Job shops that weld frames, brackets and pipework need a six-axis arc welding robot with a hollow wrist, so that the torch hose doesn't catch on the work when the torch reaches into corners and round pipes. The robot stands on the cell's floor plate and works in fume, spatter and grinding dust, often for two shifts. It carries a water-cooled 550 A torch and feeds wire of 0.8 to 1.6 mm. Soft thin wire feeds badly through a long hose. The torch hose comes made up, 38 mm thick with 44 mm crimped ends, and the user must be able to change it without taking a drive apart. The arm must hold its pose when power fails.

| Need | Target or limit |
|---|---|
| Payload, centre of mass 150 mm ahead of the tool face and 50 mm off its axis | 6 kg |
| Reach, first axis to wrist centre | 1,400 mm |
| Repeatability at the wire | ±0.1 mm |
| Speed, first three axes | at least 180°/s |
| Speed, three wrist axes, also all at once | at least 350°/s |
| Turning range of the whole arm | at least ±150° |
| Wrist bend; torch turn | at least ±120°; ±200° |
| Torch hose, feeder to torch | at most 1.5 m |
| Mass with feeder and torch | at most 180 kg |
| End stops, first three axes | ISO 10218-1, at full speed and load |
| Floor plate | six M16 on a 335 mm circle, 45° apart with the rear left free; two 12 mm dowels on the same circle, left and right |
| Torch mount | 50 mm pilot, six M4 and a 4 mm pin on a 70 mm circle |
| Supply | 400 V three-phase, from an existing cabinet |
| Volume; cost to make | 300 a year; at most €16,000 |

**Design reasoning**

**What the load asks of each axis**

The payload's centre lies 58 + 150 = 208 mm ahead of the wrist centre and 50 mm off axis, so 214 mm away. The bend axis must hold 6 × 9.81 × 0.214 = 12.6 N m, and the torch turn 6 × 9.81 × 0.05 = 2.9 N m. Everything further back also carries the arm itself, so mass has to stay near the first axis.

**Link lengths**

I set the shoulder 160 mm out from the first axis. The upper arm is 520 mm long, and the wrist lies 710 mm ahead of the elbow and 150 mm above it, which is 726 mm straight across. A shoulder on the first axis would avoid the overhang, but its links would have to span the full 1,400 mm instead of 1,246 mm, and the shoulder drive would feel all of that.

**Where the wire feeder rides**

A feeder on the turret would unload the arm. Its hose would then run 520 + 726 mm to the wrist, plus 171 mm of slack for the bend and 90 mm to the torch. That is 1,507 mm before any slack for shoulder and elbow, so it fails the limit. Behind the elbow, the hose runs 393 mm to the forearm's mouth, 725 mm to the wrist and 90 mm to the torch: 1.2 m. The feeder also balances part of the forearm. The price is elbow travel, because the feeder nears the shoulder one way. The other way the forearm does. I stop the elbow at −75° and +88°.

**A forearm with one open side**

A closed tubular forearm with a two-eared wrist is stiffer. But a hose that turns 120° at a radius of even 100 mm needs 100 × tan 60° = 173 mm of straight run on each side of the corner, and a closed wrist has no such room. So the forearm is a beam beside the roll axis, with a scoop that lets the hose bow out freely.

All pieces I make leave the hose a bore of 50 mm or more. The bought collision mount has 46 mm, so the 44 mm ends pass everywhere.

**Turning the torch round a hose**

A motor on the wrist would add width and mass there, and its leads would have to cross the bend. Instead, both 150 W motors lie lengthwise in the beam and drive belts. The bend has a 50:1 strain wave unit. A 10 mm shaft passes through its centre and turns a 20:50 bevel pair round the hose.

The torch's 30:1 reducer sits after its belt, so belt play is divided by 75 at the flange. The bevel pair is shimmed to 0.03 mm. At the contact tip, 64 mm off axis, that gives 0.03 × 64 / 37.5 = 0.05 mm.

The shaft lies on the bend axis, so bending also turns the torch. The controller must correct for that.

**Drives**

| Axis | Needed | Rated / peak | Speed |
|---|---|---|---|
| Turret | acceleration only | 620 / 1,850 N m | 200°/s |
| Shoulder | about 390 N m | 600 / 1,500 N m | 200°/s |
| Elbow | about 100 N m | 205 / 610 N m | 220°/s |
| Roll | about 20 N m | 54 / 100 N m | 400°/s |
| Bend | about 14 N m | 17 / 39 N m | 400°/s |
| Torch turn | 2.9 N m | 9 / 19 N m | 600°/s |

The "about" figures are holding torques from estimated link masses, still to be confirmed by weighing. The bend's is the payload's 12.6 N m plus the wrist's own weight and the torch shaft's reaction, 2.9 / 2.5 = 1.2 N m. Each rating is the least that motor, belt and reducer allow. At the turret the motor decides: 6.4 N m × 122.4 × 0.8 = 627 N m. At the bend the reducer does, with 17 N m.

The first three axes get cycloidal reducers, which stand shock from the end stops better than strain wave units. Their own main bearings carry the joints. All six motors have brakes.

A motor on the turret's axis would block the cables. It stands beside the axis and drives a hollow 36:1 reducer through a 30:102 gear pair.

**Materials and processes at 300 a year**

The cost aim rules out dies for the large housings, so these are sand cast with cores and then milled: 1.5° of draft on most walls and 2.5 mm of stock on machined faces. The base is cast iron and the turret ductile iron. The turret's stop nose sees 1,850 / 0.16 = 11.6 kN. At its 16 mm root that is 11,560 × 22 / (36.5 × 16² / 6), about 160 MPa, as a shock.

Upper arm, elbow and forearm are A356, because their mass swings. The upper arm's hollow span is about 132 × 56 mm outside and 120 × 44 mm inside. The shoulder's peak torque stresses it to about 23 MPa.

The small wrist pieces have seats on several sides and are milled from 6061 and 7075. Thin covers and the feeder's case are laser-cut sheet, bent where needed. Shafts, pulleys and bushes are turned. Two like 2 kW motors and two like 150 W motors keep the list of bought parts short.

**End stops and what carries them**

At the turret, a nose meets a 20 mm steel pin in a polyurethane sleeve, 1.7° past the limit. At shoulder and elbow, a lug on the upper arm meets buffers 1° past it. The shoulder's stop sees 1,500 / 0.107 = 14 kN. Two 16 mm dowels lead that into the turret, so no reducer screw carries it. The elbow's stop sees 610 / 0.092 = 6.6 kN and is held by four of its reducer's case screws. These forces, like the one on the turret's nose, come from the motors alone, and the moving arm adds to them.

A shoulder buffer takes an estimated 100 J of the stretched arm's 280 J. The rest goes into arm and plate, so after a full-speed hit buffer and stop are renewed and the castings inspected.

**Cables that survive the turning**

Six cables rise through the turret's 54 mm tube with 0.8 m free. At ±170° they twist 170 / 0.8 = 212° per metre, and torsion cable allows 360°.

Four leads for the wrist motors pass the roll axis between an outer tube and the hose's own guide tube. Behind it they lie in a rolling U that takes up ±180°. Welding current joins at the upper arm and goes straight to the feeder.

**Assembly and service**

Base, turret reducer and turret go together first, then motor 1, the shoulder drive and the upper arm. The elbow is built on a bench. So is the roll drive with its forearm, whose belt is tensioned before the whole cartridge slides into the elbow. Wrist, belts, covers, feeder and torch follow.

With the feeder and the guide tube's rear bush off, the tube draws out to the rear, so a wrist lead can be changed with its plugs on. The encoders' back-up cell comes out with a cover in the base's side. Two reamed holes at each joint take a pin gauge for the zero.

**Check against the brief**

- Payload: met on holding torque by estimate, except at the bend. There the hose's stiffness, still to be measured, must fit between about 14 N m and the rated 17.
- Reach: met, 1,405 mm with the elbow at its −75° limit.
- Repeatability: to be tested.
- First three axes: met, 200°/s or more against 180°/s. The turret's motor then turns at 200 / 6 × 122.4 = 4,080 rpm of its 4,500.
- Wrist axes together: met. At 350°/s each, the torch motor turns at 3,403 + 1,361 = 4,764 rpm of its 6,000.
- Ranges: met by the joints, with ±170° for the arm, ±135° for the bend and ±220° for the torch. The hose's bow at the ends of travel is to be tested. Roll and torch can twist the hose by 180 + 220 = 400° over 1.2 m; unless its maker allows that, it needs a swivel.
- Torch hose: length met, 1.2 m. It changes in one piece with no drive opened.
- Torch and wire: the torch is bought for 550 A, and the wire guides' 2 mm bore passes 1.6 mm wire. The contact tip shown has a 1.3 mm bore, so 1.6 mm wire needs a larger tip, and 0.8 mm wire a smaller one and finer feed rolls. Feeding is to be tested.
- Mass: 162 kg by estimate, to be weighed.
- End stops: not met yet, as the shoulder's buffer leaves 180 J and the motor's push to metal that isn't shown to bear them. All three are to be tested at full speed.
- Holding the pose: brakes on all six axes, to be tested.
- Floor plate and torch mount: met, with six M16 clearance holes and two 12 mm dowel holes on 335 mm, and a 50 mm pilot, six M4 and a 4 mm pin on 70 mm.
- Supply: the motors take 400 V. Whether the existing cabinet has their six amplifiers is still to be asked.
- Fume, spatter and dust: lip seals, O-rings and gaskets are in place, to be tested with the bare hose and cables.
- Two shifts: life isn't shown, and has to be worked out for reducers, belts, cables and hose.
- Volume: the processes suit 300 a year.
- Cost: not costed, so each part still has to be priced. Sand casting, shared motors and bought reducers serve it.

Weak spots I accept:

- The elbow has only 163° of travel.
- With the bend at 400°/s, the torch turn may have to drop from 600 to about 457°/s.

Open points, not yet in the model that follows. All hold up its release:

- A shoulder stop that takes all 280 J and the motor's push at a force the lug, dowels and castings can bear. Its buffers and plate may yield in doing so, and it may cost shoulder travel.
- Turret and elbow stops checked for the arm's energy.
- A hose that stays off the work. Its bow, drawn 165 mm beside the roll axis, can still catch; its sweep has to be checked on the buyer's parts, and a guide added where it touches.

design.py (build123d, millimetres) builds the pieces and their assembly, and ends with product, the parts list, where each made piece names the folder of its shop programs. Its other words: bodies: what moves as one, the first standing still; joins: how the copies of a body hold; joints: a tree, each at 0 in the pose drawn; couples: gears, screws, belts and cables; cables: drawn only; order: each copy with the way it comes from, and how far; show: about six seconds of the product at work; stands: false if it is held, hung or bolted down; mounted: what a wall, door or bench holds; yearly: how many are made in a year; spec: the ratings, loads, sizes and flows of such a product; drives: what moves each axis; tools: tool points with their payload. Part 1 of 7:

FILE: design.py
"""Six-axis arc welding robot with a hollow wrist: 6 kg at a reach of 1400."""

import math
from functools import cache
from typing import NamedTuple

from build123d import *


class Motor(NamedTuple):
    frame: float  # square of the flange
    length: float  # with brake and encoder
    flange: float
    pcd: float
    screw: float
    flute: float  # width of the way past the body to each screw
    pilot: float
    shaft: float
    reach: float  # of the shaft, from the flange
    key: tuple  # width, length, its middle from the flange
    plugs: tuple  # each: angle, distance from the flange, width, height


class Cycloidal(NamedTuple):
    flange_d: float
    flange: float
    spigot_d: float
    back: float  # spigot's length behind the seat
    nose: float  # end of the case, from the seat
    carrier_d: float
    face: float  # output face, from the seat
    plate: float  # thickness of the carrier's output plate
    bearing: float  # radial height of the main bearings
    waist_d: float
    input_d: float


class Buffer(NamedTuple):
    long: float
    thick: float
    high: float
    screw: float
    screws: tuple  # along it
    grip: float  # length of its steel bushes, which keep it upright


# ---------------------------------------------------------------- sizes

# Axes. Each link has its own frame, with x forward and y toward the upper arm's side.
SHOULDER_OUT, SHOULDER_HEIGHT, UPPER_ARM_LENGTH, ELBOW_OFFSET, FOREARM_LENGTH = 160, 510, 520, 150, 710
POSE = {"turret": -50, "shoulder": 30, "elbow": -24, "roll": 0, "bend": 68, "twist": 108}
RANGE = {"turret": (-170, 170), "shoulder": (-90, 150), "elbow": (-75, 88), "roll": (-180, 180), "bend": (-135, 135), "twist": (-220, 220)}
OVERTRAVEL = 1

DRAFT, STOCK = 1.5, 2.5  # of the castings
LEAD_IN = 0.5  # chamfer of seats, spigots and turned edges
SLIP, MILLED_SLIP = 0.04, 0.12  # a spigot's clearance, off the shaft: in a bored or ground seat, and in a milled one
CLAMP_GAP = 0.2  # left under a ring that clamps a bearing
GASKET, GASKET_SET = 1, 0.8  # flat rubber, as cut and as squeezed
KEY_FIT, SHAFT_FIT, SEAT_FIT, SHRINK_FIT = 0.025, 0.006, 0.012, 0.02  # interference of a keyseat P9, of a ball bearing on a shaft k5 and in a seat N7, and of a gear that goes on warm
COARSE = {3: 0.5, 4: 0.7, 5: 0.8, 6: 1, 8: 1.25, 10: 1.5, 12: 1.75}
CLEARANCE = {3: 3.4, 4: 4.5, 5: 5.5, 6: 6.6, 8: 9, 10: 11, 12: 13.5}
CAP_HEAD = {3: (5.5, 2.5), 4: (7, 3), 5: (8.5, 4), 6: (10, 5), 8: (13, 6), 10: (16, 8), 12: (18, 10)}  # ISO 4762: head, hexagon
WASHER = {4: (4.3, 12, 1.6), 5: (5.3, 10, 0.6), 8: (8.4, 16, 1.6), 10: (10.5, 20, 2)}  # ISO 7089; the 4 is heavy, DIN 7349, and the 5 is serrated, DIN 6798
BUTTON_HEAD = {3: (5.7, 2), 4: (7.6, 2.5), 5: (9.5, 3)}  # ISO 7380
SUNK_HEAD = {10: (22.4, 6)}  # ISO 10642
LOCK_NUT = (3, 5.5, 4)  # ISO 10511: thread, across flats, height
KEYWAY = {3: (1.8, 1.4), 5: (3, 2.3), 6: (3.5, 2.8)}  # DIN 6885: depth in the shaft and in the hub
PLUG = {10: (1, 8, 14, 5), 16: (1.5, 12, 21, 8)}  # DIN 908: pitch, length, collar, hexagon
TAPER_PLUG = (10, 1, 8, 5)  # DIN 906: thread, pitch, length, hexagon
SEALING_RING, LUG_PALM = (10.2, 14, 1), 1.7  # DIN 7603 copper ring; ring terminal 4 mm2
O_RING_GROOVE = {1: (1.4, 0.75), 2: (2.7, 1.5), 3: (3.8, 2.3)}  # by the cord: width, depth
CLIP_LINING, CLIP_LEGS, CLIP_EAR, CLIP_POST = 2.8, 2.2, 8.5, 50  # rubber-lined cable clamps, and the standoffs of the two large ones
GAUGE_D, GAUGE_DEEP = 4, 7  # the zero holes

# Bought drives
MAIN_MOTOR = Motor(100, 185, 9, 115, 8, 44, 95, 19, 45, (6, 28, 27), ((0, 134, 30, 36), (0, 169, 22, 32)))
ELBOW_MOTOR = Motor(70, 172, 7, 75, 5, 11, 60, 14, 30, (5, 20, 17), ((180, 118, 36, 26), (0, 153, 36, 66)))
ROLL_MOTOR = Motor(60, 112, 6, 70, 4, 9, 50, 14, 25, (5, 12, 15), ())
WRIST_MOTOR = Motor(40, 100, 5, 46, 3, 7, 30, 8, 22, (3, 8, 14), ())
TAIL_PLUG, TAIL_PLUGS_APART = (14, 11, 12), 14  # power and encoder plug of these two
REDUCER_1 = Cycloidal(276, 47, 226, 6, 47, 196, 58, 26, 9, 124, 96)
REDUCER_2 = Cycloidal(176, 22, 148, 22, 38, 126, 45, 26, 7, 60, 34)
REDUCER_3 = Cycloidal(137, 18, 113, 17, 33, 94, 39, 20, 6, 46, 26)
RATIO_1, RATIO_2, RATIO_3, RATIO_4, RATIO_5, RATIO_6, GEARBOX_5, GEARBOX_6 = 36, 121, 108, 30, 50, 30, 1.5, 1
MAIN_BEARING_WIDTH, RING_PINS, RING_PIN_D, ECCENTRIC = 8, 40, 4, 0.8

# Base
FOOT_D, FOOT_THICK, COLUMN_D, BASE_TOP = 390, 18, 288, 149
ANCHOR_PCD, ANCHOR_D, ANCHOR_SPOT_D, ANCHOR_SEAT, ANCHOR_DOWEL_D = 335, 18, 38, 13, 12
ANCHOR_ANGLES = (-112.5, -67.5, -22.5, 22.5, 67.5, 112.5)
DECK_TOP, DECK_UNDER, DECK_PAD_D = 140, 120, 190
GREASE_1_ANGLE, GREASE_1_R, GREASE_1_Z, GREASE_WAY_D, GREASE_RIB_WIDE, GREASE_O_RING = 45, 72, 130, 6, 22, (8, 2)  # the way in to the floor of reducer 1
BOX_FACE, BOX_HALF, BOX_ROOM_HALF, BOX_CEILING = -198, 62, 45, 128
BOX_TOP = 181
BOX_SIDE = ((BOX_FACE - 5, -STOCK), (-120, -STOCK), (-124, BOX_TOP), (-176, BOX_TOP), (BOX_FACE - 2, 140))
BOX_SIDE_HOLES = ((-180, 96), (-164, 120))
STOP_1_R, STOP_1_ANGLES = 160, (180, 165, 195)  # the pin's seat, and two more that it can be moved to
STOP_1_D, STOP_1_SUNK, STOP_1_SLEEVE, STOP_1_HEAD = 20, 32, (30, 42), (24, 3)
WINDOW_WIDE, WINDOW_HIGH, WINDOW_Z = 84, 100, 74
PLATE_WIDE, PLATE_HIGH, PLATE_THICK = 114, 128, 4.76
SOCKET_Z, SOCKET_FLANGE, SOCKET_CUTOUT, SOCKET_HOLES = (46, 102), (80, 43, 4), (48, 35), (70, 32)  # size 6 B rectangular connector
SOCKET_HIGH, HOOD_SIZE, LOCK_PINS, LOCK_PIN_D = 28, (60, 43, 44), (16, 37), 7
BOARD_WIDE, BOARD_HIGH, BOARD_THICK, BOARD_POSTS, BOARD_HOLE, BOARD_STANDOFF = 80, 40, 1.6, 68, 4.3, 20
CELL_Y, CELL_PEGS, CELL_PEG_D = -8, (23.24, 6), 2.64  # holder of an AA cell on the board
CELL_HATCH_Y, CELL_HATCH_Z, CELL_WINDOW, CELL_COVER, CELL_SCREWS = 145, 80, (86, 46), (108, 68), (96, 56)
BASE_CLIP_D, BASE_CLIP_X, TURRET_CLIP_D, TURRET_CLIP_Z, ARM_CLIP_D, ARM_CLIP_X, ARM_CLIP_Z = 28, -80, 28, 312, 22, -3, 10
TUBE_1_D, TUBE_1_BORE, TUBE_1_FLANGE_D, TUBE_1_FLANGE, TUBE_1_TOP, TUBE_1_SEAL = 60, 54, 88, 6, 260, (60, 80, 8)

# Turret. Lofted rows: along, from, to, low, high, corner radius at from, corner radius at to
TURRET_SEAT, MOTOR_1_SEAT, GEAR_ROOM_TOP, BOWL_FLOOR = 198, 262, 239, 256
SKIRT = ((TURRET_SEAT, -138, 138, -138, 138, 136, 136), (224, -138, 138, -138, 138, 136, 136), (250, -138, 141, -122, 124, 112, 106), (280, -120, 148, -103, 108, 80, 72),
         (315, -20, 163, -94, 102, 50, 52), (350, 55, 189, -80, 98, 30, 38), (390, 90, 217, -72, 95, 25, 36), (430, 100, 241, -60, 92, 25, 42), (485, 110, 256, -30, 80, 25, 44))
RIM_START, RIM_SLOPE = (-178, 252), 17
RIM = ((0, -19, 19, -58, 70, 10, 10), (10, -24, 24, -78, 88, 10, 10), (40, -24, 24, -92, 100, 10, 10), (130, -24, 24, -107, 111, 10, 10),
       (225, -25, 24, -108, 111, 10, 10), (285, -34, 20, -98, 104, 10, 12), (335, -66, 2, -84, 88, 12, 14), (378, -128, -44, -66, 76, 14, 16))
GUARD = ((-176, 257), (-176, 305), (12, 418), (30, 372))
GUARD_WEB = ((-169, 262), (-169, 288), (14, 385), (14, 300))
GUARD_SIDES, GUARD_STEP = (-80, 92), 7
LIFTING_SLOT = ((-146, 286), (-146, 297), (-104, 314), (-104, 299))
GUARD_HOLE, RIM_HOLE = (-72, 338), (-66, -107, 292)
NOSE, NOSE_HALF = ((130, 201), (172, 201), (172, 227), (130, 240)), 8  # it meets the stop pin on the base
COWL_D, COWL_END_D, COWL_LIP_D, COWL_MOUTH_D, COWL_ROOM_D, COWL_LIP, COWL_FACE, NECK_BLEND = 212, 198, 160, 139, 184, -72, 96, 20
MOTOR_BAY = ((BOWL_FLOOR, -161, 50, -60, 76, 22, 10), (470, -164, 50, -60, 76, 22, 10))
BOWL = ((BOWL_FLOOR, 32, 112, -84, 88, 8, 50), (290, 32, 138, -84, 92, 8, 52), (320, 33, 152, -79, 90, 8, 44), (350, 35, 177, -68, 87, 8, 30), (390, 38, 205, -60, 84, 8, 28), (424, 42, 224, -50, 81, 8, 32))
PINION_TEETH, CENTRE_GEAR_TEETH, SPUR_MODULE, SPUR_BACKLASH, MOTOR_1_ANGLE = 30, 102, 1.5, 0.1, 174
CENTRE_GEAR_Z, CENTRE_GEAR_WIDE, CENTRE_GEAR_WEB, CENTRE_GEAR_BORE, CENTRE_GEAR_DISH_D = 218, 14, 7, 72, 126
PINION_LONG, PINION_WIDE, PINION_HUB_D, PINION_ROOM_D, SHAFT_SHOULDER = 42, 16.5, 32, 54, 3.5
MOTOR_2_SEAT, MOTOR_2_WALL, REDUCER_2_SEAT, MOTOR_2_ANGLE = 2, 22, 56, 110
ZERO_PAD_Z, ZERO_PLATE = 618, (22, 88, 1.9)
COWL_PLUG_AT, SKIRT_PLUG_AT = (116, 30, 612), (-14, -135, 217)
VENT_1_AT, VENT_2_PCD, CASE_2_PCD = (38, -38), 118, 162

# Upper arm
ARM_MID, ARM_HALF_THICK, ARM_EDGE = 139, 28, 10
ARM_FOOT_D, ARM_HEAD_D, ARM_WIDE = 164, 138, (136, 130)
ARM_PAD_2, ARM_PAD_3, ARM_PAD_2_D, ARM_PAD_3_D = 99, 109, 140, 112
ARM_FLOOR_2, ARM_FLOOR_3, ARM_POCKET_2_D, ARM_POCKET_3_D = 124, 128, 116, 88
ARM_COVER_SEAT, ARM_COVER_D, GROMMET, GROMMET_OFF = 164.5, (138, 112), (25, 32, 38), 26
ARM_ROOM = ((30, -36, 36, -8, 22, 6, 6), (85, -58, 58, -9, 22, 8, 8), (135, -60, 60, -12, 22, 8, 8), (175, -60, 60, -22, 22, 8, 8), (410, -58, 58, -22, 22, 8, 8), (442, -56, 56, -8, 22, 8, 8), (500, -30, 30, -8, 22, 6, 6))
POST_X, POST_Z, POST_SEAT, POST_SIZE, POST_SUNK, SUPPLY_HOSE_D = 28, 108, 173, (57.15, 31.75, 90), 22, 30
CLAMP_SIZE, CLAMP_HOLES, CLAMP_GAP_HALF, CLAMP_SUNK = (59, 30, 21), 40, 0.3, 10  # one half of a pipe clamp DIN 3015-1, group 4
INLET_D, INLET_ENDS = 40, (-80, -16, 30)  # the coupling in that clamp: its mouth, shoulder and tail

# Stops of shoulder and elbow
STOP_TOP, STOP_EAR, STOP_RIM, EAR_TIP, EAR_ROOT, STOP_OVERRUN = 108.5, 10, 2, 24, 45, 16
LUG_HALF, LUG_2_FACE, LUG_3_FACE = 16, 98.5, 99.5
BUFFER_2, BUFFER_3 = Buffer(62, 12, 36, 4, (-20, 0, 20), 14), Buffer(40, 10, 16, 3, (-12, 12), 5)
STOP_2_REACH, STOP_2_INNER, STOP_2_BACK, STOP_2_BACK_HALF, STOP_2_EAR, STOP_2_HIGH = 107, 75, 145, 40, 20, 12.7
STOP_2_DOWELS, STOP_2_SCREWS = ((122, 2), (119, -55)), ((104, -26), (130, -26))  # outward and across
STOP_2_PAD, STOP_2_PAD_BACK, STOP_2_LAND = ((80, 364), (172, 364), (172, 424), (80, 424)), 66, ((66, 348), (218, 348), (218, 432), (66, 432))

# Elbow
BARREL_D, BARREL_REAR_D, ELBOW_FRONT, ELBOW_REAR = 182, 152, 110, -108
CHIN_HALF, CHIN_Z, CHIN_R = 28, 48, 14
FLANK = ((-36, -44, 44, -30, 86, 20, 20), (0, -66, 68, -42, 94, 22, 26), (45, -88, 88, -56, 97, 22, 26), (90, -98, 100, -75, 96, 20, 22), (132, -98, 102, -86, 85, 20, 22))
BOSS_D, BOSS_NEAR, BOSS_FACE, ELBOW_BLEND = 156, -40, 97.5, 10
CASE_FRONT, CASE_BOTTOM, CASE_TOP, CASE_HALF = -62, 5, 125, 88
RECESS_D, NOTCH, NOTCH_FLOOR = 96, ((-61, -30), (-61, 72), (8, 76), (42, 30), (30, -30)), -48
MOTOR_WAY_HALF, MOTOR_WAY_FLOOR, MOTOR_WAY_WALL = 36, 48, 8
BAY_HALF, BAY_FRONT, BAY_BOTTOM, BAY_TOP = 70, -72, 24, 100
MOTOR_3_SEAT, MOTOR_3_WALL, REDUCER_3_SEAT, REDUCER_4_SEAT, MOTOR_4_SEAT = 0, 17, 72, 105, 28
RING_FACE, RING_SPIGOT_D, RING_PCD, CHIN_SCREW_Z, COVER_THICK = 124, 156, 170, 41, 12
TRUNK_PORT, MOTOR_3_PORT, SMALL_PORT, GREASE_3_Y = (54, 90, 94), (-62, 52), (-56, 108), 36
BARREL_PLUG, FLANK_HOLE, CASE_HOLES = (-69, -83, 118), (70, -53, 50), ((-95, 64), (-79, 64))
BARREL_HOLES_APART, BARREL_HOLE_DEEP = 30, 9
BARREL_PAD_X, BARREL_PAD_FACE, BARREL_PAD = -36, -76, (90, 80)  # inside the barrel, fed from its thick rear wall: it keeps those two holes blind, and the wrist's leads roll over it
FLANK_SPOT = (8, 8)  # the drill needs a flat to start on: across, deep
WAVE_4 = {"flange_d": 154, "flange": 20, "body_d": 132, "back": 43, "nose": 17, "output_d": 112, "face": 21, "pilot_d": 78, "input_d": 82, "shaft_d": 78, "bore": 72, "output_bore": 69, "web": 4}
TUBE_4_D, TUBE_4_BORE, TUBE_4_ENDS = 69.85, 66.675, (22, 128)
GUIDE_D, GUIDE_WALL, GUIDE_ENDS, GUIDE_SEAL = 53.975, 1, (-126, 148), (53.975, 66.675, 7.94)  # the torch hose's own tube; the wrist's leads lie between the two
GUIDE_PLAY, GUIDE_PIN, GUIDE_NOTCH, BELL_RADIUS = 0.4, (2, 6), (2.4, 5), 4
MOUTH_D, MOUTH_NOSE_D, MOUTH_SOCKET, MOUTH_SHOULDER = 64, 60, 6, 152
GUIDE_BUSH_D, GUIDE_BUSH_LONG, GUIDE_BUSH_FLANGE, GUIDE_BUSH_SPIGOT, GUIDE_BUSH_PCD = 64, 14, (94, 6), (60, 3), 80
BRACKET_4_THICK, BRACKET_4_LEG, BRACKET_4_SLIDE = 8, (52, 66, 22), 1.5
BLOCK_SEAT, BLOCK_AT, BLOCK_SIZE, BLOCK_SCREW_Z, BLOCK_GRIP, SOCKET_COLLAR = -70, (48, 88), (30, 116, 32), (46, 62), 8, 5
FRONT_SOCKETS = ((55, 88, 12), (41, 104, 9), (56, 116, 5), (40, 123, 5), (56, 132, 5), (40, 139, 5))  # y, z, cable: the trunks, and the wrist's leads
SIDE_SOCKETS = ((38, 7), (54, 5), (70, 4), (86, 6), (102, 7))  # z, cable: motor 4, motor 3, the feeder
PLUG_HATCH_X, PLUG_HATCH_Z, PLUG_WINDOW, PLUG_WINDOW_DEEP, PLUG_COVER, PLUG_SCREWS = -44, 115, (72, 62), 34, (92, 82), (82, 72)  # over the front sockets

# HTD 5M belts, 9 wide
BELT_PITCH, BELT_WIDE, BELT_LAND, BELT_BACK, GROOVE_WIDE, GROOVE_DEEP = 5, 9, 0.57, 1.17, 3.2, 2.3
PULLEY_FACE, PULLEY_FLANGE, PULLEY_RIM = 9.5, 1.2, 2.2
TAPER, TAPER_LONG, KEEPER_SHEET, HOLLOW_PULLEY_LONG, HOLLOW_HUB_D = 0.1, 10, 1.9, 12.7, 50
ROLL_TEETH, ROLL_MOTOR_TEETH, WRIST_TEETH, TWIST_TEETH = 56, 26, 36, 28
BELT_4_TEETH, BELT_5_TEETH, BELT_6_TEETH = 70, 184, 92
ROLL_PULLEY_X, ROLL_PULLEY_LONG, ROLL_PULLEY_HUB_D = 39, 22, 94

# Forearm
FOREARM_ROOT, ROOT_WALL, BEAM_END, COVER_SEAT, COVER_SHEET = 126, 30, 638, 108, 2.28
COLLAR_START, COLLAR_INNER = 616, 62
FOREARM_SKIN = ((121, -66, 66, -66, 66, 65, 65), (160, -77, 79, -77, 77, 76, 72), (205, -82, 93, -82, 82, 81, 72), (260, -77, 100, -79, 77, 76, 60), (315, -46, 101, -64, 67, 56, 42),
                (365, -4, 101, -50, 56, 36, 26), (440, 40, 101, -45, 46, 14, 11), (520, 45, 101, -43, 43, 10, 8), (643, 47, 101, -41, 41, 8, 8))
SCOOP = ((156, -56, 28, -50, 50, 36, 30), (190, -76, 25.5, -53, 53, 50, 34), (245, -122, 25.5, -58, 57, 54, 44), (310, -140, 25.5, -68, 66, 40, 52), (380, -140, 27.5, -85, 85, 30, 66), (475, -140, 41, -110, 110, 30, 70))
BEAM_ROOM = ((144, 37, 63, -34, 34, 6, 20), (185, 31, 82, -52, 52, 6, 40), (235, 31, 92, -58, 58, 6, 50), (300, 31, 96, -54, 54, 8, 40), (360, 31.5, 96, -43, 45, 10, 25),
             (386, 39, 96, -41, 42, 12, 18), (408, 49, 96, -39, 40, 6, 15), (520, 50.3, 96, -37, 37, 5, 14), (626, 51, 96, -35, 35, 5, 14))
LEAD_WAY, LEAD_WAY_END, LEAD_D, LEAD_APART = (20, 50, 12), 148, 5, 5.7  # from the roll tube into the beam: from y, to y, half its width
TIES_X, TIE_Z, TIE_LEDGE, TIE_BASE, TIE_LOOP = (318, 346), 27.5, 45, (16, 8, 3), (7.5, 10.2, 3.6)  # mounts of motor 6's leads; the loop: ahead of the screw, above the ledge, wide
HATCH_START, HATCH_HALF, LAND_START, LAND_HALF, CHANNEL_FLOOR = 305, 32, 294, 40.5, 74.5
DRIVE_5_Y, DRIVE_6_Y, GEARBOX_SIDE, GEARBOX_BACK, DRIVE_SHAFT_D, DRIVE_PULLEY_Y = 55, 72, 40, 38, 10, 20.6
DRIVE_FLOOR, DRIVE_FLOOR_ENDS, DRIVE_FLOOR_HALF, RAW_ROOM = 51, (408, 585), 24, 4  # the milled floor under drive 6, and the room to walls that stay as cast
ANGLE_THICK, ANGLE_LONG, ANGLE_WIDE, ANGLE_UNDER, ANGLE_OVER, ANGLE_SLOT = 6, 34, 32, 10, 17, 4

# Wrist
HOUSING_D, HOUSING_FACE, NECK_HALF, LIP_HALF, LIP_LONG, REDUCER_5_SEAT = 88, 53.5, 41, 44, 6, 71.5
NECK_POCKET, NECK_POCKET_AT, NECK_SPOT_X = (26, 18, 4), (669, 69), 657
WAVE_5 = {"case_d": 78, "case": 18, "output_d": 60, "face": 19.5, "pilot_d": 38, "input_d": 36, "flange_d": 44, "bore": 14}
WAVE_6 = {"case_d": 52, "case": 16, "output_d": 34, "input": 5, "shaft_d": 18, "bore": 13.5}
REDUCER_6_Y, CAP_PLATE, CAP_BOSS_D, CAP_BOSS_TOP, CAP_RELIEF = 105, 5, 62, 129, (36, 5.5)
WRIST_D, WRIST_REAR, WRIST_FRONT, HOSE_BORE, EAR_HALF, EAR_INNER = 100, 4, 38, 50, 31, 25.5
RING_BEARING, RING_BEARING_X, GEAR_ROOM_D, WRIST_WALL = (70, 86, 8), 27, 82, 4
BUSH_D, BUSH_FLANGE_D, BUSH_FLANGE, BUSH_END, BUSH_SEAL_X, FILLER_SUNK = 54, 58, 1.5, 23.5, 17.5, 2.5
BEVEL_MODULE, BEVEL_PINION_TEETH, BEVEL_WHEEL_TEETH, BEVEL_FACE, BEVEL_ROOM_D, BEVEL_ROOM_FLOOR = 1.5, 20, 50, 8, 35, 29
BEVEL_BACKLASH = 0.03  # of the lapped pair as shimmed: 0.05 at the wire's tip
CARRIER_Y, CARRIER_LONG, INNER_BEARING, OUTER_BEARING = 44, 10.5, (10, 22, 6), (10, 26, 8)
SHIM = (26, 37, 0.5)  # DIN 988, picked at assembly: one under the carrier sets the mesh, one behind it takes up the end play
CENTRE_SHAFT_START, CENTRE_SHAFT_COLLAR_D, CROSS_PIN_Y, CROSS_PIN = 30.5, 12.7, 41, (3, 16)
CAP_FRONT, WRIST_SEAL = 46, (74, 82, 4)
FLANGE_D, FLANGE_BACK, FLANGE_FACE, TOOL_PCD, TOOL_PIN, WHEEL_PILOT_D = 90, 47, 58, 70, (4, 10), 55
SENSOR_D, SENSOR_FRONT, TORCH_D, TORCH_FRONT, TORCH_NUT_D, TORCH_NUT_FRONT, TORCH_THREAD = 92, 102, 78, 150, 52, 210, 56
TORCH_NECK_D, TORCH_BEND_X, TORCH_BEND_R, TORCH_ANGLE, TORCH_TAIL, NOZZLE_D, NOZZLE_LONG, TORCH_HOSE_D = 23, 290, 60, 35, 30, 25, 64, 38
HOSE_END_D, HOSE_END_LONG = 44, 24  # the hose is sold with both ends crimped on, and they pass every bore of its way
NECK_INSULATOR, NOZZLE_INSULATOR = (38, 2), (27, 6)

# Wire feeder, in the elbow's frame
CHANNEL_ENDS, CHANNEL_HALF, CHANNEL_DEEP, CHANNEL_SHEET = (-81.5, -345), 52, (58, 22), 4.76
SHELF_ENDS, SHELF_SIDES, SHELF_SHEET, SHELF_WAIST, FEEDER_FOOT = (-236, -518), (-104, 104), 4.76, (140, 16), (25, 20)
FEEDER_ENDS, FEEDER_SIDES, FEEDER_TOP = (-253, -501), (-82, 100), 182
FLOOR_SHEET, END_SHEET, HOOD_SHEET, HOOD_RADIUS, HOOD_FLANGE, HOOD_OVERHANG = 4.76, 7.94, 1.9, 4, 20, 3
LID_GAP, PANE, PANE_LAP, PANE_SHEET = 0.5, (80, 60), 7, 2
HINGE, HINGE_KNUCKLE, HINGE_PIN, HINGE_HOLES, HINGES_APART, LID_OPEN = (25, 40, 1), 4.2, 2.2, (7.5, 26), 140, 170
LATCH_IN, LATCH_BARREL, LATCH_FLATS, LATCH_CAM, LATCH_STEM, LATCH_SQUARE, LATCH_PEG_R = 17, (16, 12), 13.5, (25, 13, 2), 8, 6, 6.5
WALL_SCREW_Z = 160
FRONT_SCREWS = ((-62, 171), (-38, 171), (-62, 147), (40, 171), (88, 171), (88, 127))
ROLL_D, ROLL_X, WIRE_DRIVE_X, DRIVE_PLATE, VALVE_X, VALVE_Y, VALVE_BODY = 30, (-345, -395), -370, (128, 141), -284, 22, 24
FITTINGS = {"Torch connector": (54, 16, 24, 1.5, 24), "Supply coupling": (34, 30, 24, 1.5, 24), "Water coupling": (18, 34, 12, 1, 16), "Control socket": (24, 24, 16, 1.5, 8), "Wire inlet": (28, 46, 20, 1.5, 24)}  # across, long, thread, pitch, nose


# ---------------------------------------------------------------- places

def on_x(x, y=0, z=0, way=1):
    return Plane((x, y, z), (0, 1, 0), (way, 0, 0)).location


def on_y(y, x=0, z=0, way=1):
    return Plane((x, y, z), (1, 0, 0), (0, way, 0)).location


def on_z(z, x=0, y=0, way=1):
    return Plane((x, y, z), (1, 0, 0), (0, 0, way)).location


def up(height):
    return Pos(0, 0, height)


def turn(angle):
    return Rot(0, 0, angle)


FLIP = Rot(180, 0, 0)


def spaced(count, start=0):
    return [start + 360 * k / count for k in range(count)]


def circle_of(at, pcd, angles):
    return [at * turn(a) * Pos(pcd / 2, 0, 0) for a in angles]


def grid_of(at, across, along):
    return [at * Pos(i * across / 2, j * along / 2, 0) for i in (-1, 1) for j in (-1, 1)]


BASE = turn(-POSE["turret"])
TURRET = Location()
UPPER_ARM = Pos(SHOULDER_OUT, 0, SHOULDER_HEIGHT) * Rot(0, POSE["shoulder"], 0)
ELBOW = UPPER_ARM * up(UPPER_ARM_LENGTH) * Rot(0, POSE["elbow"], 0)
FOREARM = ELBOW * up(ELBOW_OFFSET) * Rot(POSE["roll"], 0, 0)
WRIST = FOREARM * Pos(FOREARM_LENGTH, 0, 0) * Rot(0, POSE["bend"], 0)
FLANGE = WRIST * Rot(POSE["twist"], 0, 0)
FRAME = {"base": BASE, "turret": TURRET, "upper arm": UPPER_ARM, "elbow": ELBOW, "forearm": FOREARM, "wrist": WRIST, "flange": FLANGE, "lid": ELBOW, "latch": ELBOW}


def axis_2(y, way=1):
    return on_y(y, SHOULDER_OUT, SHOULDER_HEIGHT, way)


def axis_4(x, way=1):
    return on_x(x, 0, ELBOW_OFFSET, way)


def axis_5(y, way=1):
    return on_y(y, FOREARM_LENGTH, 0, way)


def belt_centres(teeth, first, second):
    step, centres = (first - second) * BELT_PITCH / math.tau, teeth * BELT_PITCH / 2
    for _ in range(6):
        lean = math.asin(step / centres)
        centres = ((teeth - (first + second) / 2) * BELT_PITCH / 2 - lean * step) / math.cos(lean)
    return round(centres, 2)


SPUR_CENTRES = SPUR_MODULE * (PINION_TEETH + CENTRE_GEAR_TEETH) / 2
MOTOR_1_X, MOTOR_1_Y = SPUR_CENTRES * math.cos(math.radians(MOTOR_1_ANGLE)), SPUR_CENTRES * math.sin(math.radians(MOTOR_1_ANGLE))
BELT_4_CENTRES = belt_centres(BELT_4_TEETH, ROLL_TEETH, ROLL_MOTOR_TEETH)
DRIVE_5_X, DRIVE_6_X = (FOREARM_LENGTH - belt_centres(teeth, WRIST_TEETH, driven) for teeth, driven in ((BELT_5_TEETH, WRIST_TEETH), (BELT_6_TEETH, TWIST_TEETH)))
PULLEY_LONG = PULLEY_FACE + PULLEY_FLANGE
EAR_FACE = REDUCER_5_SEAT - WAVE_5["face"]
SHIM_Y = CARRIER_Y - SHIM[2]
SHELF_TOP = CASE_BOTTOM + SHELF_SHEET
FLOOR_UNDER = SHELF_TOP + FEEDER_FOOT[1]
FLOOR_TOP = FLOOR_UNDER + FLOOR_SHEET
FEEDER_X, FEEDER_MID, FEEDER_WIDE = sum(FEEDER_ENDS) / 2, sum(FEEDER_SIDES) / 2, FEEDER_SIDES[1] - FEEDER_SIDES[0]
HOOD_LONG, LID_UNDER, SEAMS = FEEDER_ENDS[0] - FEEDER_ENDS[1] + 2 * HOOD_OVERHANG, FEEDER_TOP - HOOD_SHEET, (FEEDER_SIDES[0] + HOOD_FLANGE, FEEDER_SIDES[1] - HOOD_FLANGE)

PLATE_BACK, COVER_BACK = BOX_FACE - GASKET_SET, COVER_SEAT + GASKET_SET
WINDOW_AT, PLATE_AT = (on_x(x, 0, WINDOW_Z, -1) for x in (BOX_FACE, PLATE_BACK))
SOCKETS_AT = [on_x(PLATE_BACK - PLATE_THICK, 0, z, -1) for z in SOCKET_Z]
LEVERS_AT = [at * turn(a) for at, a in zip(SOCKETS_AT, (0, 180))]
CELL_HATCH_AT, CELL_COVER_AT = (on_y(y, 0, CELL_HATCH_Z) * turn(90) for y in (CELL_HATCH_Y, CELL_HATCH_Y + GASKET_SET))
STANDOFFS_AT = [CELL_COVER_AT * FLIP * Pos(side * BOARD_POSTS / 2, 0, 0) for side in (-1, 1)]
BOARD_AT = CELL_COVER_AT * FLIP * up(BOARD_STANDOFF)
STOP_1_SEATS = circle_of(on_z(BOX_TOP), 2 * STOP_1_R, STOP_1_ANGLES)
STOP_1_TOP = STOP_1_SLEEVE[1] + STOP_1_HEAD[1]
LUGS_AT = [on_z(DECK_UNDER, -41, 41, -1) * turn(135), on_y(ARM_FLOOR_2, -22, -14) * turn(-90)]
CLIP_POSTS_AT = [on_z(DECK_UNDER, BASE_CLIP_X, 0, -1) * turn(-90), on_y(MOTOR_BAY[0][4], TURRET_CLIP_D / 2 + CLIP_EAR, TURRET_CLIP_Z, -1)]
BASE_CLIP_AT, TURRET_CLIP_AT = (at * up(CLIP_POST) for at in CLIP_POSTS_AT)
ARM_CLIPS_AT = [on_y(floor, ARM_CLIP_X + ARM_CLIP_D / 2 + CLIP_EAR, z) for floor, z in ((ARM_FLOOR_2, ARM_CLIP_Z), (ARM_FLOOR_3, UPPER_ARM_LENGTH - ARM_CLIP_Z))]
TUBE_1_AT = on_z(DECK_UNDER - TUBE_1_FLANGE)
REDUCER_1_AT = on_z(TURRET_SEAT, way=-1)
CENTRE_GEAR_AT = on_z(CENTRE_GEAR_Z) * turn(MOTOR_1_ANGLE)
MOTOR_1_AT = on_z(MOTOR_1_SEAT, MOTOR_1_X, MOTOR_1_Y, -1)
PINION_AT = MOTOR_1_AT * up(SHAFT_SHOULDER)
REDUCER_2_AT = axis_2(REDUCER_2_SEAT)
MOTOR_2_AT = axis_2(MOTOR_2_SEAT) * turn(MOTOR_2_ANGLE)
ZERO_PLATE_AT = on_z(ZERO_PAD_Z, SHOULDER_OUT)
TURRET_PLUGS_AT = [on_z(COWL_PLUG_AT[2], *COWL_PLUG_AT[:2]), MOTOR_2_AT * Pos(0, -VENT_2_PCD / 2, 0) * FLIP, on_y(SKIRT_PLUG_AT[1], SKIRT_PLUG_AT[0], SKIRT_PLUG_AT[2], -1)]
# Reducer 1 is filled from under its discs and vented above the spur gears, so that new grease drives out the old
GREASE_1_IN, GREASE_1_OUT = turn(GREASE_1_ANGLE) * on_x(COLUMN_D / 2 - 4, 0, GREASE_1_Z), on_z(BOWL_FLOOR, *VENT_1_AT)
GREASE_1_JOINT = turn(GREASE_1_ANGLE) * on_z(DECK_TOP, GREASE_1_R)
ELBOW_PLUGS_AT = [on_z(4 - BOSS_D / 2, 0, GREASE_3_Y, -1), on_x(BOSS_D / 2 - 6, GREASE_3_Y, -14)]  # each grease room has one plug to fill it and one to vent it
ARM_COVERS_AT = [on_y(ARM_COVER_SEAT), on_y(ARM_COVER_SEAT, 0, UPPER_ARM_LENGTH) * turn(180)]
GROMMET_AT = Pos(0, GROMMET_OFF, 0)
POST_AT = on_y(POST_SEAT, POST_X, POST_Z)
CLAMP_AT = POST_AT * up(POST_SIZE[2] + CLAMP_SIZE[2])
INLET_AT = on_z(POST_Z, POST_X, CLAMP_AT.position.Y)
REDUCER_3_AT = on_y(REDUCER_3_SEAT)
MOTOR_3_AT = on_y(MOTOR_3_SEAT) * turn(90)
REDUCER_4_AT = axis_4(REDUCER_4_SEAT)
MOTOR_4_AT = on_x(MOTOR_4_SEAT, 0, ELBOW_OFFSET - BELT_4_CENTRES) * turn(-90)
ROLL_PULLEY_AT = axis_4(ROLL_PULLEY_X) * turn(-90)
MOTOR_PULLEY_AT = MOTOR_4_AT * up(ROLL_PULLEY_X - MOTOR_4_SEAT - PULLEY_FLANGE - 0.2)
BLOCK_PLACE = on_x(BLOCK_SEAT - BLOCK_SIZE[2], *BLOCK_AT)
PLUG_HATCH_AT, PLUG_COVER_AT = (on_y(y, PLUG_HATCH_X, PLUG_HATCH_Z) for y in (BOSS_FACE, BOSS_FACE + GASKET_SET))
GUIDE_BUSH_AT, GUIDE_PIN_AT = axis_4(ELBOW_REAR - COVER_THICK, -1), Pos(0, 0, GUIDE_ENDS[1] - MOUTH_SOCKET / 2) * on_x(-MOUTH_D / 2, way=-1)
FLANK_HOLE_AT = on_y(FLANK_HOLE[1], FLANK_HOLE[0], FLANK_HOLE[2], -1)
GLAND_AT, BARREL_PLUG_AT = on_y(TRUNK_PORT[1], TRUNK_PORT[0], TRUNK_PORT[2]), on_y(BARREL_PLUG[1], BARREL_PLUG[0], BARREL_PLUG[2], -1)
SMALL_GLAND_AT, MOTOR_3_PORT_AT = on_x(ELBOW_REAR - COVER_THICK, *SMALL_PORT, -1), on_x(BAY_FRONT, *MOTOR_3_PORT, -1)
CASE_PLUGS_AT = [on_y(-CASE_HALF + 1, -87, z, -1) for z in (40, 88)]
DRIVES_AT = [Pos(DRIVE_5_X, DRIVE_5_Y, 0), Pos(DRIVE_6_X, DRIVE_6_Y, 0)]
WRIST_MOTORS_AT = [at * on_x(-GEARBOX_BACK) for at in DRIVES_AT]
DRIVE_PULLEYS_AT = [at * on_y(DRIVE_PULLEY_Y) for at in DRIVES_AT]
BELT_5_Y, BELT_6_Y = (y + DRIVE_PULLEY_Y + PULLEY_FLANGE for y in (DRIVE_5_Y, DRIVE_6_Y))
REDUCER_5_AT = axis_5(REDUCER_5_SEAT, -1)
HOLLOW_PULLEY_AT, TWIST_PULLEY_AT, REDUCER_6_AT = axis_5(BELT_5_Y - PULLEY_FLANGE), axis_5(BELT_6_Y + PULLEY_LONG, -1), axis_5(REDUCER_6_Y)
KEEPERS_AT = [at * up(PULLEY_LONG) for at in DRIVE_PULLEYS_AT]
CENTRE_TAPER, CASE_6_BACK = REDUCER_6_Y + WAVE_6["input"] + 0.5, REDUCER_6_Y + WAVE_6["case"]
CENTRE_SHAFT_AT = axis_5(0)
BEAM_PLUG_AT, SCOOP_PLUG_AT, NIPPLE_AT = on_y(48, 616, 0, -1), on_y(26, 290, -27, -1), on_x(FOREARM_ROOT + ROOT_WALL) * turn(200) * Pos(48, 0, 0)
TIES_AT = [on_y(TIE_LEDGE, x, TIE_Z) for x in TIES_X]
HINGES_AT = [Pos(FEEDER_X + side * HINGES_APART / 2, SEAMS[0], FEEDER_TOP) * turn(90) for side in (-1, 1)]
LID_AT, LATCH_AT = on_z(LID_UNDER, FEEDER_X, FEEDER_MID), Pos(FEEDER_X, SEAMS[1] - LATCH_IN, FEEDER_TOP) * turn(90)
CAM_UNDER = -LATCH_BARREL[1] - 0.2 - LATCH_CAM[2]
VALVE_AT = on_z(FLOOR_TOP, VALVE_X, VALVE_Y)
FEET_AT = [on_z(SHELF_TOP, x, y) for x in (FEEDER_ENDS[0] - 26, FEEDER_ENDS[1] + 26) for y in (FEEDER_SIDES[0] + 16, FEEDER_SIDES[1] - 16)]
FEEDER_FITTINGS = {"Torch connector": [axis_4(FEEDER_ENDS[0])], "Supply coupling": [on_x(FEEDER_ENDS[0], 68, ELBOW_OFFSET)], "Control socket": [on_x(FEEDER_ENDS[0], 60, 76)],
                   "Water coupling": [*(on_x(FEEDER_ENDS[0], y, 56) for y in (-60, -34)), *(on_x(FEEDER_ENDS[1], y, 56, -1) for y in (-60, -34))], "Wire inlet": [axis_4(FEEDER_ENDS[1], -1)]}


# ---------------------------------------------------------------- holes and screws

class Hole(NamedTuple):
    at: Location  # the mouth, with z out of the metal
    d: float
    depth: float
    kind: str = "drill"  # drill, blind (ends in the drill's point), spot (flat floor), tap (blind), tap through, ream, bore (milled), seat (H7)
    pitch: float = 0
    sink: float = 0  # diameter of its countersink

    @property
    def drilled(self):
        return self.depth + 2 * self.pitch if self.kind == "tap" else self.depth


class Screws(NamedTuple):
    link: str
    d: float
    length: float
    grip: float  # from under the head to the tapped part
    at: list  # under the heads
    head: str = "ISO4762"
    washer: float = 0

    def on_washers(self):
        thick = WASHER[self.d][2]
        return self._replace(grip=self.grip + thick, at=[at * up(thick) for at in self.at], washer=thick)

    def clearance(self, d=None):
        return [Hole(at * up(-self.washer), d or CLEARANCE[self.d], self.grip - self.washer) for at in self.at]

    def sunk(self, depth, d=None):
        return [Hole(at * up(depth), d or CAP_HEAD[self.d][0] + 1, depth, "spot") for at in self.at] + self.clearance()

    def countersunk(self):
        return [h._replace(sink=SUNK_HEAD[self.d][0]) for h in self.clearance()]

    def tapped(self, through=0):
        depth = through or round(self.length - self.grip + 2 * COARSE[self.d], 1)
        return [Hole(at * up(-self.grip), self.d, depth, "tap through" if through else "tap", COARSE[self.d]) for at in self.at]


def within(place, holes):
    """Holes of a link, in the coordinates of the piece that lies at that place."""
    return [h._replace(at=place.inverse() * h.at) for h in holes]


def port(at, d, pitch, depth, spot_d=0, spot=0):
    """A fine thread through a wall, under its spot face."""
    return [Hole(at * up(spot), spot_d, spot, "spot")] * bool(spot) + [Hole(at, d, depth, "tap through", pitch)]


def motor_screws(link, motor, length, places):
    return Screws(link, motor.screw, length, motor.flange, [p for at in places for p in circle_of(at * up(-motor.flange) * FLIP, motor.pcd, spaced(4, 45))])


class Dowel(NamedTuple):
    """It is pressed into a made piece, and clocks what is bolted to that piece."""
    link: str
    piece: str
    d: float
    length: float
    at: Location  # on the joint's face, with z out of that piece
    diamond: bool = True  # beside a spigot, which lies along its x: the head bears only across that line

    @property
    def sunk(self):
        return round(0.6 * self.length)

    def seat(self):
        return Hole(self.at, self.d, self.sunk + 1, "ream")

    def socket(self):
        return Hole(self.at * FLIP, self.d, self.length - self.sunk + 1, "ream")


def dowel(link, piece, size, face, pcd, angle):
    return Dowel(link, piece, *size, circle_of(face, pcd, [angle])[0])


def half_angle(joint):
    """From the middle of a stop to the lug, when that touches a buffer."""
    low, high = RANGE[joint]
    return 180 - (high - low) / 2 - OVERTRAVEL


def buffers_at(angle, buffer, reach, top):
    return [turn(way * angle) * on_y(-way * (LUG_HALF + buffer.high), reach, top - buffer.thick / 2, way) for way in (-1, 1)]


def buffer_screws(link, buffer, length, places):
    return Screws(link, buffer.screw, length, buffer.grip, [at * Pos(along, 0, buffer.grip) for at in places for along in buffer.screws])


class Stop(NamedTuple):
    """An arc of steel under some of a reducer's case screws. Its two ears carry the buffers that a lug of the upper arm meets."""
    joint: str
    unit: Cycloidal
    seat: Location  # the reducer's
    pcd: float
    middle: float  # where it lies on the case
    angles: tuple  # of its screws, from there
    screw: float
    reach: float  # from the axis to the middle of lug and buffers
    plate: float

    @property
    def half_angle(self):
        return half_angle(self.joint)

    @property
    def at(self):
        return self.seat * turn(self.middle) * up(self.unit.flange)

    @property
    def high(self):
        return round(STOP_TOP - self.at.position.Y, 1)

    @property
    def web(self):
        return self.high - self.screw - 1

    def buffers_at(self):
        return buffers_at(self.half_angle, BUFFER_3, self.reach, self.high)

    def screws(self, link, length):
        return Screws(link, self.screw, length, self.unit.flange + self.web, circle_of(self.at * up(self.web), self.pcd, self.angles))

    def other_screws(self, link, length, count):
        return Screws(link, self.screw, length, self.unit.flange, circle_of(self.at, self.pcd, spaced(count, self.angles[0])[len(self.angles):]))


STOP_2_AT = axis_2(COWL_FACE) * turn(90 + sum(RANGE["shoulder"]) / 2)
BUFFERS_2_AT = [STOP_2_AT * at for at in buffers_at(half_angle("shoulder"), BUFFER_2, STOP_2_REACH, STOP_2_HIGH)]
STOP_3 = Stop("elbow", REDUCER_3, REDUCER_3_AT, 125, 270 - sum(RANGE["elbow"]) / 2, (-67.5, -22.5, 22.5, 67.5), 6, 92, 19.05)
BUFFERS_3_AT = [STOP_3.at * at for at in STOP_3.buffers_at()]
CARRIER_1_PCD, CASE_1_PCD, CARRIER_2_PCD, CARRIER_3_PCD, CASE_4_PCD, BRACKET_4_PCD, OUTPUT_4_PCD = 160, 250, 92, 70, 143, 121, 100
CASE_5_PCD, OUTPUT_5_PCD, CASE_6_PCD, WHEEL_PCD = 70, 48, 46, 62
COVER_SCREW_Z = (HATCH_HALF + LAND_HALF) / 2


def hinge_screws(link, side):
    return Screws(link, 3, 8, HINGE[2] + HOOD_SHEET, [at * Pos(side * HINGE_HOLES[0], way * HINGE_HOLES[1] / 2, HINGE[2]) for at in HINGES_AT for way in (-1, 1)], "ISO7380")


BRACKET_4_TOP, BRACKET_4_HIGH, COVER_GRIP = MOTOR_4_SEAT + BRACKET_4_THICK, REDUCER_4_SEAT - WAVE_4["back"] - MOTOR_4_SEAT, COVER_SHEET + GASKET_SET

# Cap screws are of grade 12.9. All screws but the earth screws are set with medium thread locker.
SCREWS = {
    "Base earth screw": Screws("base", 5, 10, LUG_PALM, [LUGS_AT[0] * up(LUG_PALM)]).on_washers(),
    "Base clip screw": Screws("base", 6, 10, CLIP_LEGS, [BASE_CLIP_AT * up(CLIP_LEGS)]),
    "Turret clip screw": Screws("turret", 6, 10, CLIP_LEGS, [TURRET_CLIP_AT * up(CLIP_LEGS)]),
    "Arm earth screw": Screws("upper arm", 5, 10, LUG_PALM, [LUGS_AT[1] * up(LUG_PALM)]).on_washers(),
    "Arm clip screw": Screws("upper arm", 5, 10, CLIP_LEGS, [at * up(CLIP_LEGS) for at in ARM_CLIPS_AT]),
    "Connector plate screw": Screws("base", 5, 14, PLATE_THICK + GASKET_SET, [PLATE_AT * Pos(x, y, PLATE_THICK) for x in (-51, 51) for y in (-57, 0, 57)]),
    "Socket screw": Screws("base", 4, 8, SOCKET_FLANGE[2], [p for at in SOCKETS_AT for p in grid_of(at * up(SOCKET_FLANGE[2]), *SOCKET_HOLES)]),
    "Cell cover screw": Screws("base", 4, 12, COVER_GRIP, grid_of(CELL_COVER_AT * up(COVER_SHEET), *CELL_SCREWS)),
    "Standoff screw": Screws("base", 4, 8, COVER_SHEET, [at * FLIP * up(COVER_SHEET) for at in STANDOFFS_AT]),
    "Stop 1 screw": Screws("base", 8, 80, STOP_1_SUNK + STOP_1_TOP - 9, [STOP_1_SEATS[0] * up(STOP_1_TOP - 9)]),
    "Board screw": Screws("base", 4, 8, BOARD_THICK, [at * up(BOARD_STANDOFF + BOARD_THICK) for at in STANDOFFS_AT]),
    "Guide tube screw": Screws("base", 5, 14, TUBE_1_FLANGE, circle_of(TUBE_1_AT * FLIP, 75, spaced(3))),

    "Carrier 1 screw": Screws("base", 12, 35, DECK_TOP - DECK_UNDER, circle_of(on_z(DECK_UNDER, way=-1), CARRIER_1_PCD, spaced(8, 22.5))),
    "Case 1 screw": Screws("turret", 10, 50, 35, circle_of(on_z(TURRET_SEAT - 35) * turn(MOTOR_1_ANGLE) * FLIP, CASE_1_PCD, spaced(12, 15))),
    "Centre gear screw": Screws("turret", 5, 14, CENTRE_GEAR_WEB, circle_of(CENTRE_GEAR_AT * up(CENTRE_GEAR_WEB), 85, spaced(6))),
    "Pinion screw": Screws("turret", 6, 14, 2.5, [PINION_AT * up(PINION_LONG + 2)]),
    "Motor 1 screw": motor_screws("turret", MAIN_MOTOR, 20, [MOTOR_1_AT]),
    "Motor 2 screw": motor_screws("turret", MAIN_MOTOR, 20, [MOTOR_2_AT]),
    "Case 2 screw": Screws("turret", 8, 35, REDUCER_2.flange, circle_of(REDUCER_2_AT * up(REDUCER_2.flange), CASE_2_PCD, spaced(12))),
    "Stop 2 screw": Screws("turret", 10, 30, STOP_2_HIGH, [STOP_2_AT * Pos(*at, STOP_2_HIGH) for at in STOP_2_SCREWS], "ISO10642"),
    "Buffer 2 screw": buffer_screws("turret", BUFFER_2, 20, BUFFERS_2_AT),
    "Zero plate screw": Screws("turret", 3, 6, ZERO_PLATE[2], [ZERO_PLATE_AT * Pos(0, y, ZERO_PLATE[2]) for y in (-37, 37)], "ISO7380"),
    "Carrier 2 screw": Screws("upper arm", 10, 40, ARM_FLOOR_2 - REDUCER_2_SEAT - REDUCER_2.face, circle_of(on_y(ARM_FLOOR_2), CARRIER_2_PCD, spaced(8, 22.5))).on_washers(),
    "Carrier 3 screw": Screws("upper arm", 8, 30, ARM_FLOOR_3 - REDUCER_3_SEAT - REDUCER_3.face, circle_of(on_y(ARM_FLOOR_3, 0, UPPER_ARM_LENGTH), CARRIER_3_PCD, spaced(8, 22.5))).on_washers(),
    "Arm cover screw": Screws("upper arm", 3, 8, COVER_SHEET, [p for at, d in zip(ARM_COVERS_AT, ARM_COVER_D) for p in circle_of(at * up(COVER_SHEET), d - 9, spaced(3, 90))], "ISO7380"),
    "Hose post screw": Screws("upper arm", 8, 80, POST_SIZE[2] - POST_SUNK, [POST_AT * up(POST_SIZE[2] - POST_SUNK)]),
    "Hose clamp screw": Screws("upper arm", 6, 45, 2 * CLAMP_SIZE[2] - CLAMP_SUNK, circle_of(CLAMP_AT * up(CLAMP_SIZE[2] - CLAMP_SUNK), CLAMP_HOLES, spaced(2))),
    "Motor 3 screw": motor_screws("elbow", ELBOW_MOTOR, 16, [MOTOR_3_AT]),
    "Case 3 screw": STOP_3.other_screws("elbow", 30, 8),
    "Stop 3 screw": STOP_3.screws("elbow", 45),
    "Buffer 3 screw": buffer_screws("elbow", BUFFER_3, 12, BUFFERS_3_AT),
    "Roll ring screw": Screws("elbow", 5, 20, 8.5, circle_of(axis_4(ELBOW_FRONT + 8.5), RING_PCD, range(-30, 211, 40)) + [on_x(ELBOW_FRONT + 8.5, y, CHIN_SCREW_Z) for y in (-26, 26)]),
    "Case 4 screw": Screws("elbow", 5, 30, WAVE_4["flange"], circle_of(REDUCER_4_AT * FLIP * up(WAVE_4["flange"]), CASE_4_PCD, spaced(8, 22.5))),
    "Motor bracket screw": Screws("elbow", 4, 45, BRACKET_4_HIGH, circle_of(axis_4(MOTOR_4_SEAT, -1), BRACKET_4_PCD, (-15, 15, 165, 195))).on_washers(),
    "Motor 4 screw": motor_screws("elbow", ROLL_MOTOR, 12, [MOTOR_4_AT]),
    "Rear cover screw": Screws("elbow", 5, 20, COVER_THICK, circle_of(axis_4(ELBOW_REAR - COVER_THICK, -1), 139, (-50, -130)) + [on_x(ELBOW_REAR - COVER_THICK, y, z, -1) for y in (-78, 78) for z in (20, 110)]),
    "Guide bush screw": Screws("elbow", 4, 14, GUIDE_BUSH_FLANGE[1], circle_of(GUIDE_BUSH_AT * up(GUIDE_BUSH_FLANGE[1]), GUIDE_BUSH_PCD, spaced(4))).on_washers(),
    "Junction block screw": Screws("elbow", 4, 16, BLOCK_GRIP, [on_x(BLOCK_SEAT - BLOCK_GRIP, BLOCK_AT[0] + 2, z, -1) for z in BLOCK_SCREW_Z]),
    "Plug cover screw": Screws("elbow", 4, 10, COVER_GRIP, grid_of(PLUG_COVER_AT * up(COVER_SHEET), *PLUG_SCREWS), "ISO7380"),
    "Feeder channel screw": Screws("elbow", 6, 16, CHANNEL_SHEET, grid_of(on_z(CASE_BOTTOM - CHANNEL_SHEET, -95, 0, -1), 13, 70)),
    "Feeder shelf screw": Screws("elbow", 5, 10, SHELF_SHEET, grid_of(on_z(SHELF_TOP, -295), 76, 64)),
    "Feeder foot screw": Screws("elbow", 6, 10, SHELF_SHEET, [at * FLIP * up(SHELF_SHEET) for at in FEET_AT]),
    "Feeder mount screw": Screws("elbow", 6, 10, FLOOR_SHEET, [at * up(FEEDER_FOOT[1] + FLOOR_SHEET) for at in FEET_AT]),
    "Feeder floor screw": Screws("elbow", 4, 12, FLOOR_SHEET, [on_z(FLOOR_UNDER, x, FEEDER_MID + y, -1) for x in (FEEDER_ENDS[0] - END_SHEET / 2, FEEDER_ENDS[1] + END_SHEET / 2) for y in (-50, 50)]),
    "Wire drive screw": Screws("elbow", 5, 12, FLOOR_SHEET, grid_of(on_z(FLOOR_UNDER, WIRE_DRIVE_X, -10, -1), 110, 48)),
    "Gas valve screw": Screws("elbow", 4, 10, FLOOR_SHEET, circle_of(VALVE_AT * FLIP * up(FLOOR_SHEET), 14, spaced(2))),
    "Feeder hood screw": Screws("elbow", 4, 8, HOOD_SHEET, [on_y(y, x, z, way) for y, way in zip(FEEDER_SIDES, (-1, 1)) for x in (FEEDER_ENDS[0] - END_SHEET / 2, FEEDER_ENDS[1] + END_SHEET / 2) for z in (48, 104, 160)], "ISO7380"),
    "Feeder front screw": Screws("elbow", 4, 6, 0, [on_x(FEEDER_ENDS[0], y, z) for y, z in FRONT_SCREWS], "ISO7380"),  # they blank the threads for hose brackets
    "Feeder wall screw": Screws("elbow", 3, 8, HOOD_SHEET, [on_y(FEEDER_SIDES[0], at.position.X + way * HINGE_HOLES[1] / 2, WALL_SCREW_Z, -1) for at in HINGES_AT for way in (-1, 1)], "ISO7380"),  # they blank the holes for a hose hook
    "Hood hinge screw": hinge_screws("elbow", -1),
    "Lid hinge screw": hinge_screws("lid", 1),
    "Latch screw": Screws("latch", 4, 8, 0.1, [LATCH_AT * up(CAM_UNDER) * FLIP], "ISO7380"),
    "Forearm screw": Screws("forearm", 5, 30, 20, circle_of(on_x(FOREARM_ROOT - 20, way=-1), OUTPUT_4_PCD, spaced(9, 20))),
    "Tie mount screw": Screws("forearm", 3, 10, TIE_BASE[2], [at * up(TIE_BASE[2]) for at in TIES_AT], "ISO7380"),
    "Wrist motor screw": motor_screws("forearm", WRIST_MOTOR, 10, WRIST_MOTORS_AT),
    "Gearbox screw": Screws("forearm", 5, 12, ANGLE_THICK, [at * on_x(GEARBOX_SIDE / 2 + ANGLE_THICK, 9, z) for at in DRIVES_AT for z in (-10, 10)]),
    "Drive bracket screw": Screws("forearm", 4, 14, ANGLE_THICK, [at * on_y(ANGLE_THICK - ANGLE_UNDER, 41, z) for at in DRIVES_AT for z in (-10, 10)]).on_washers(),
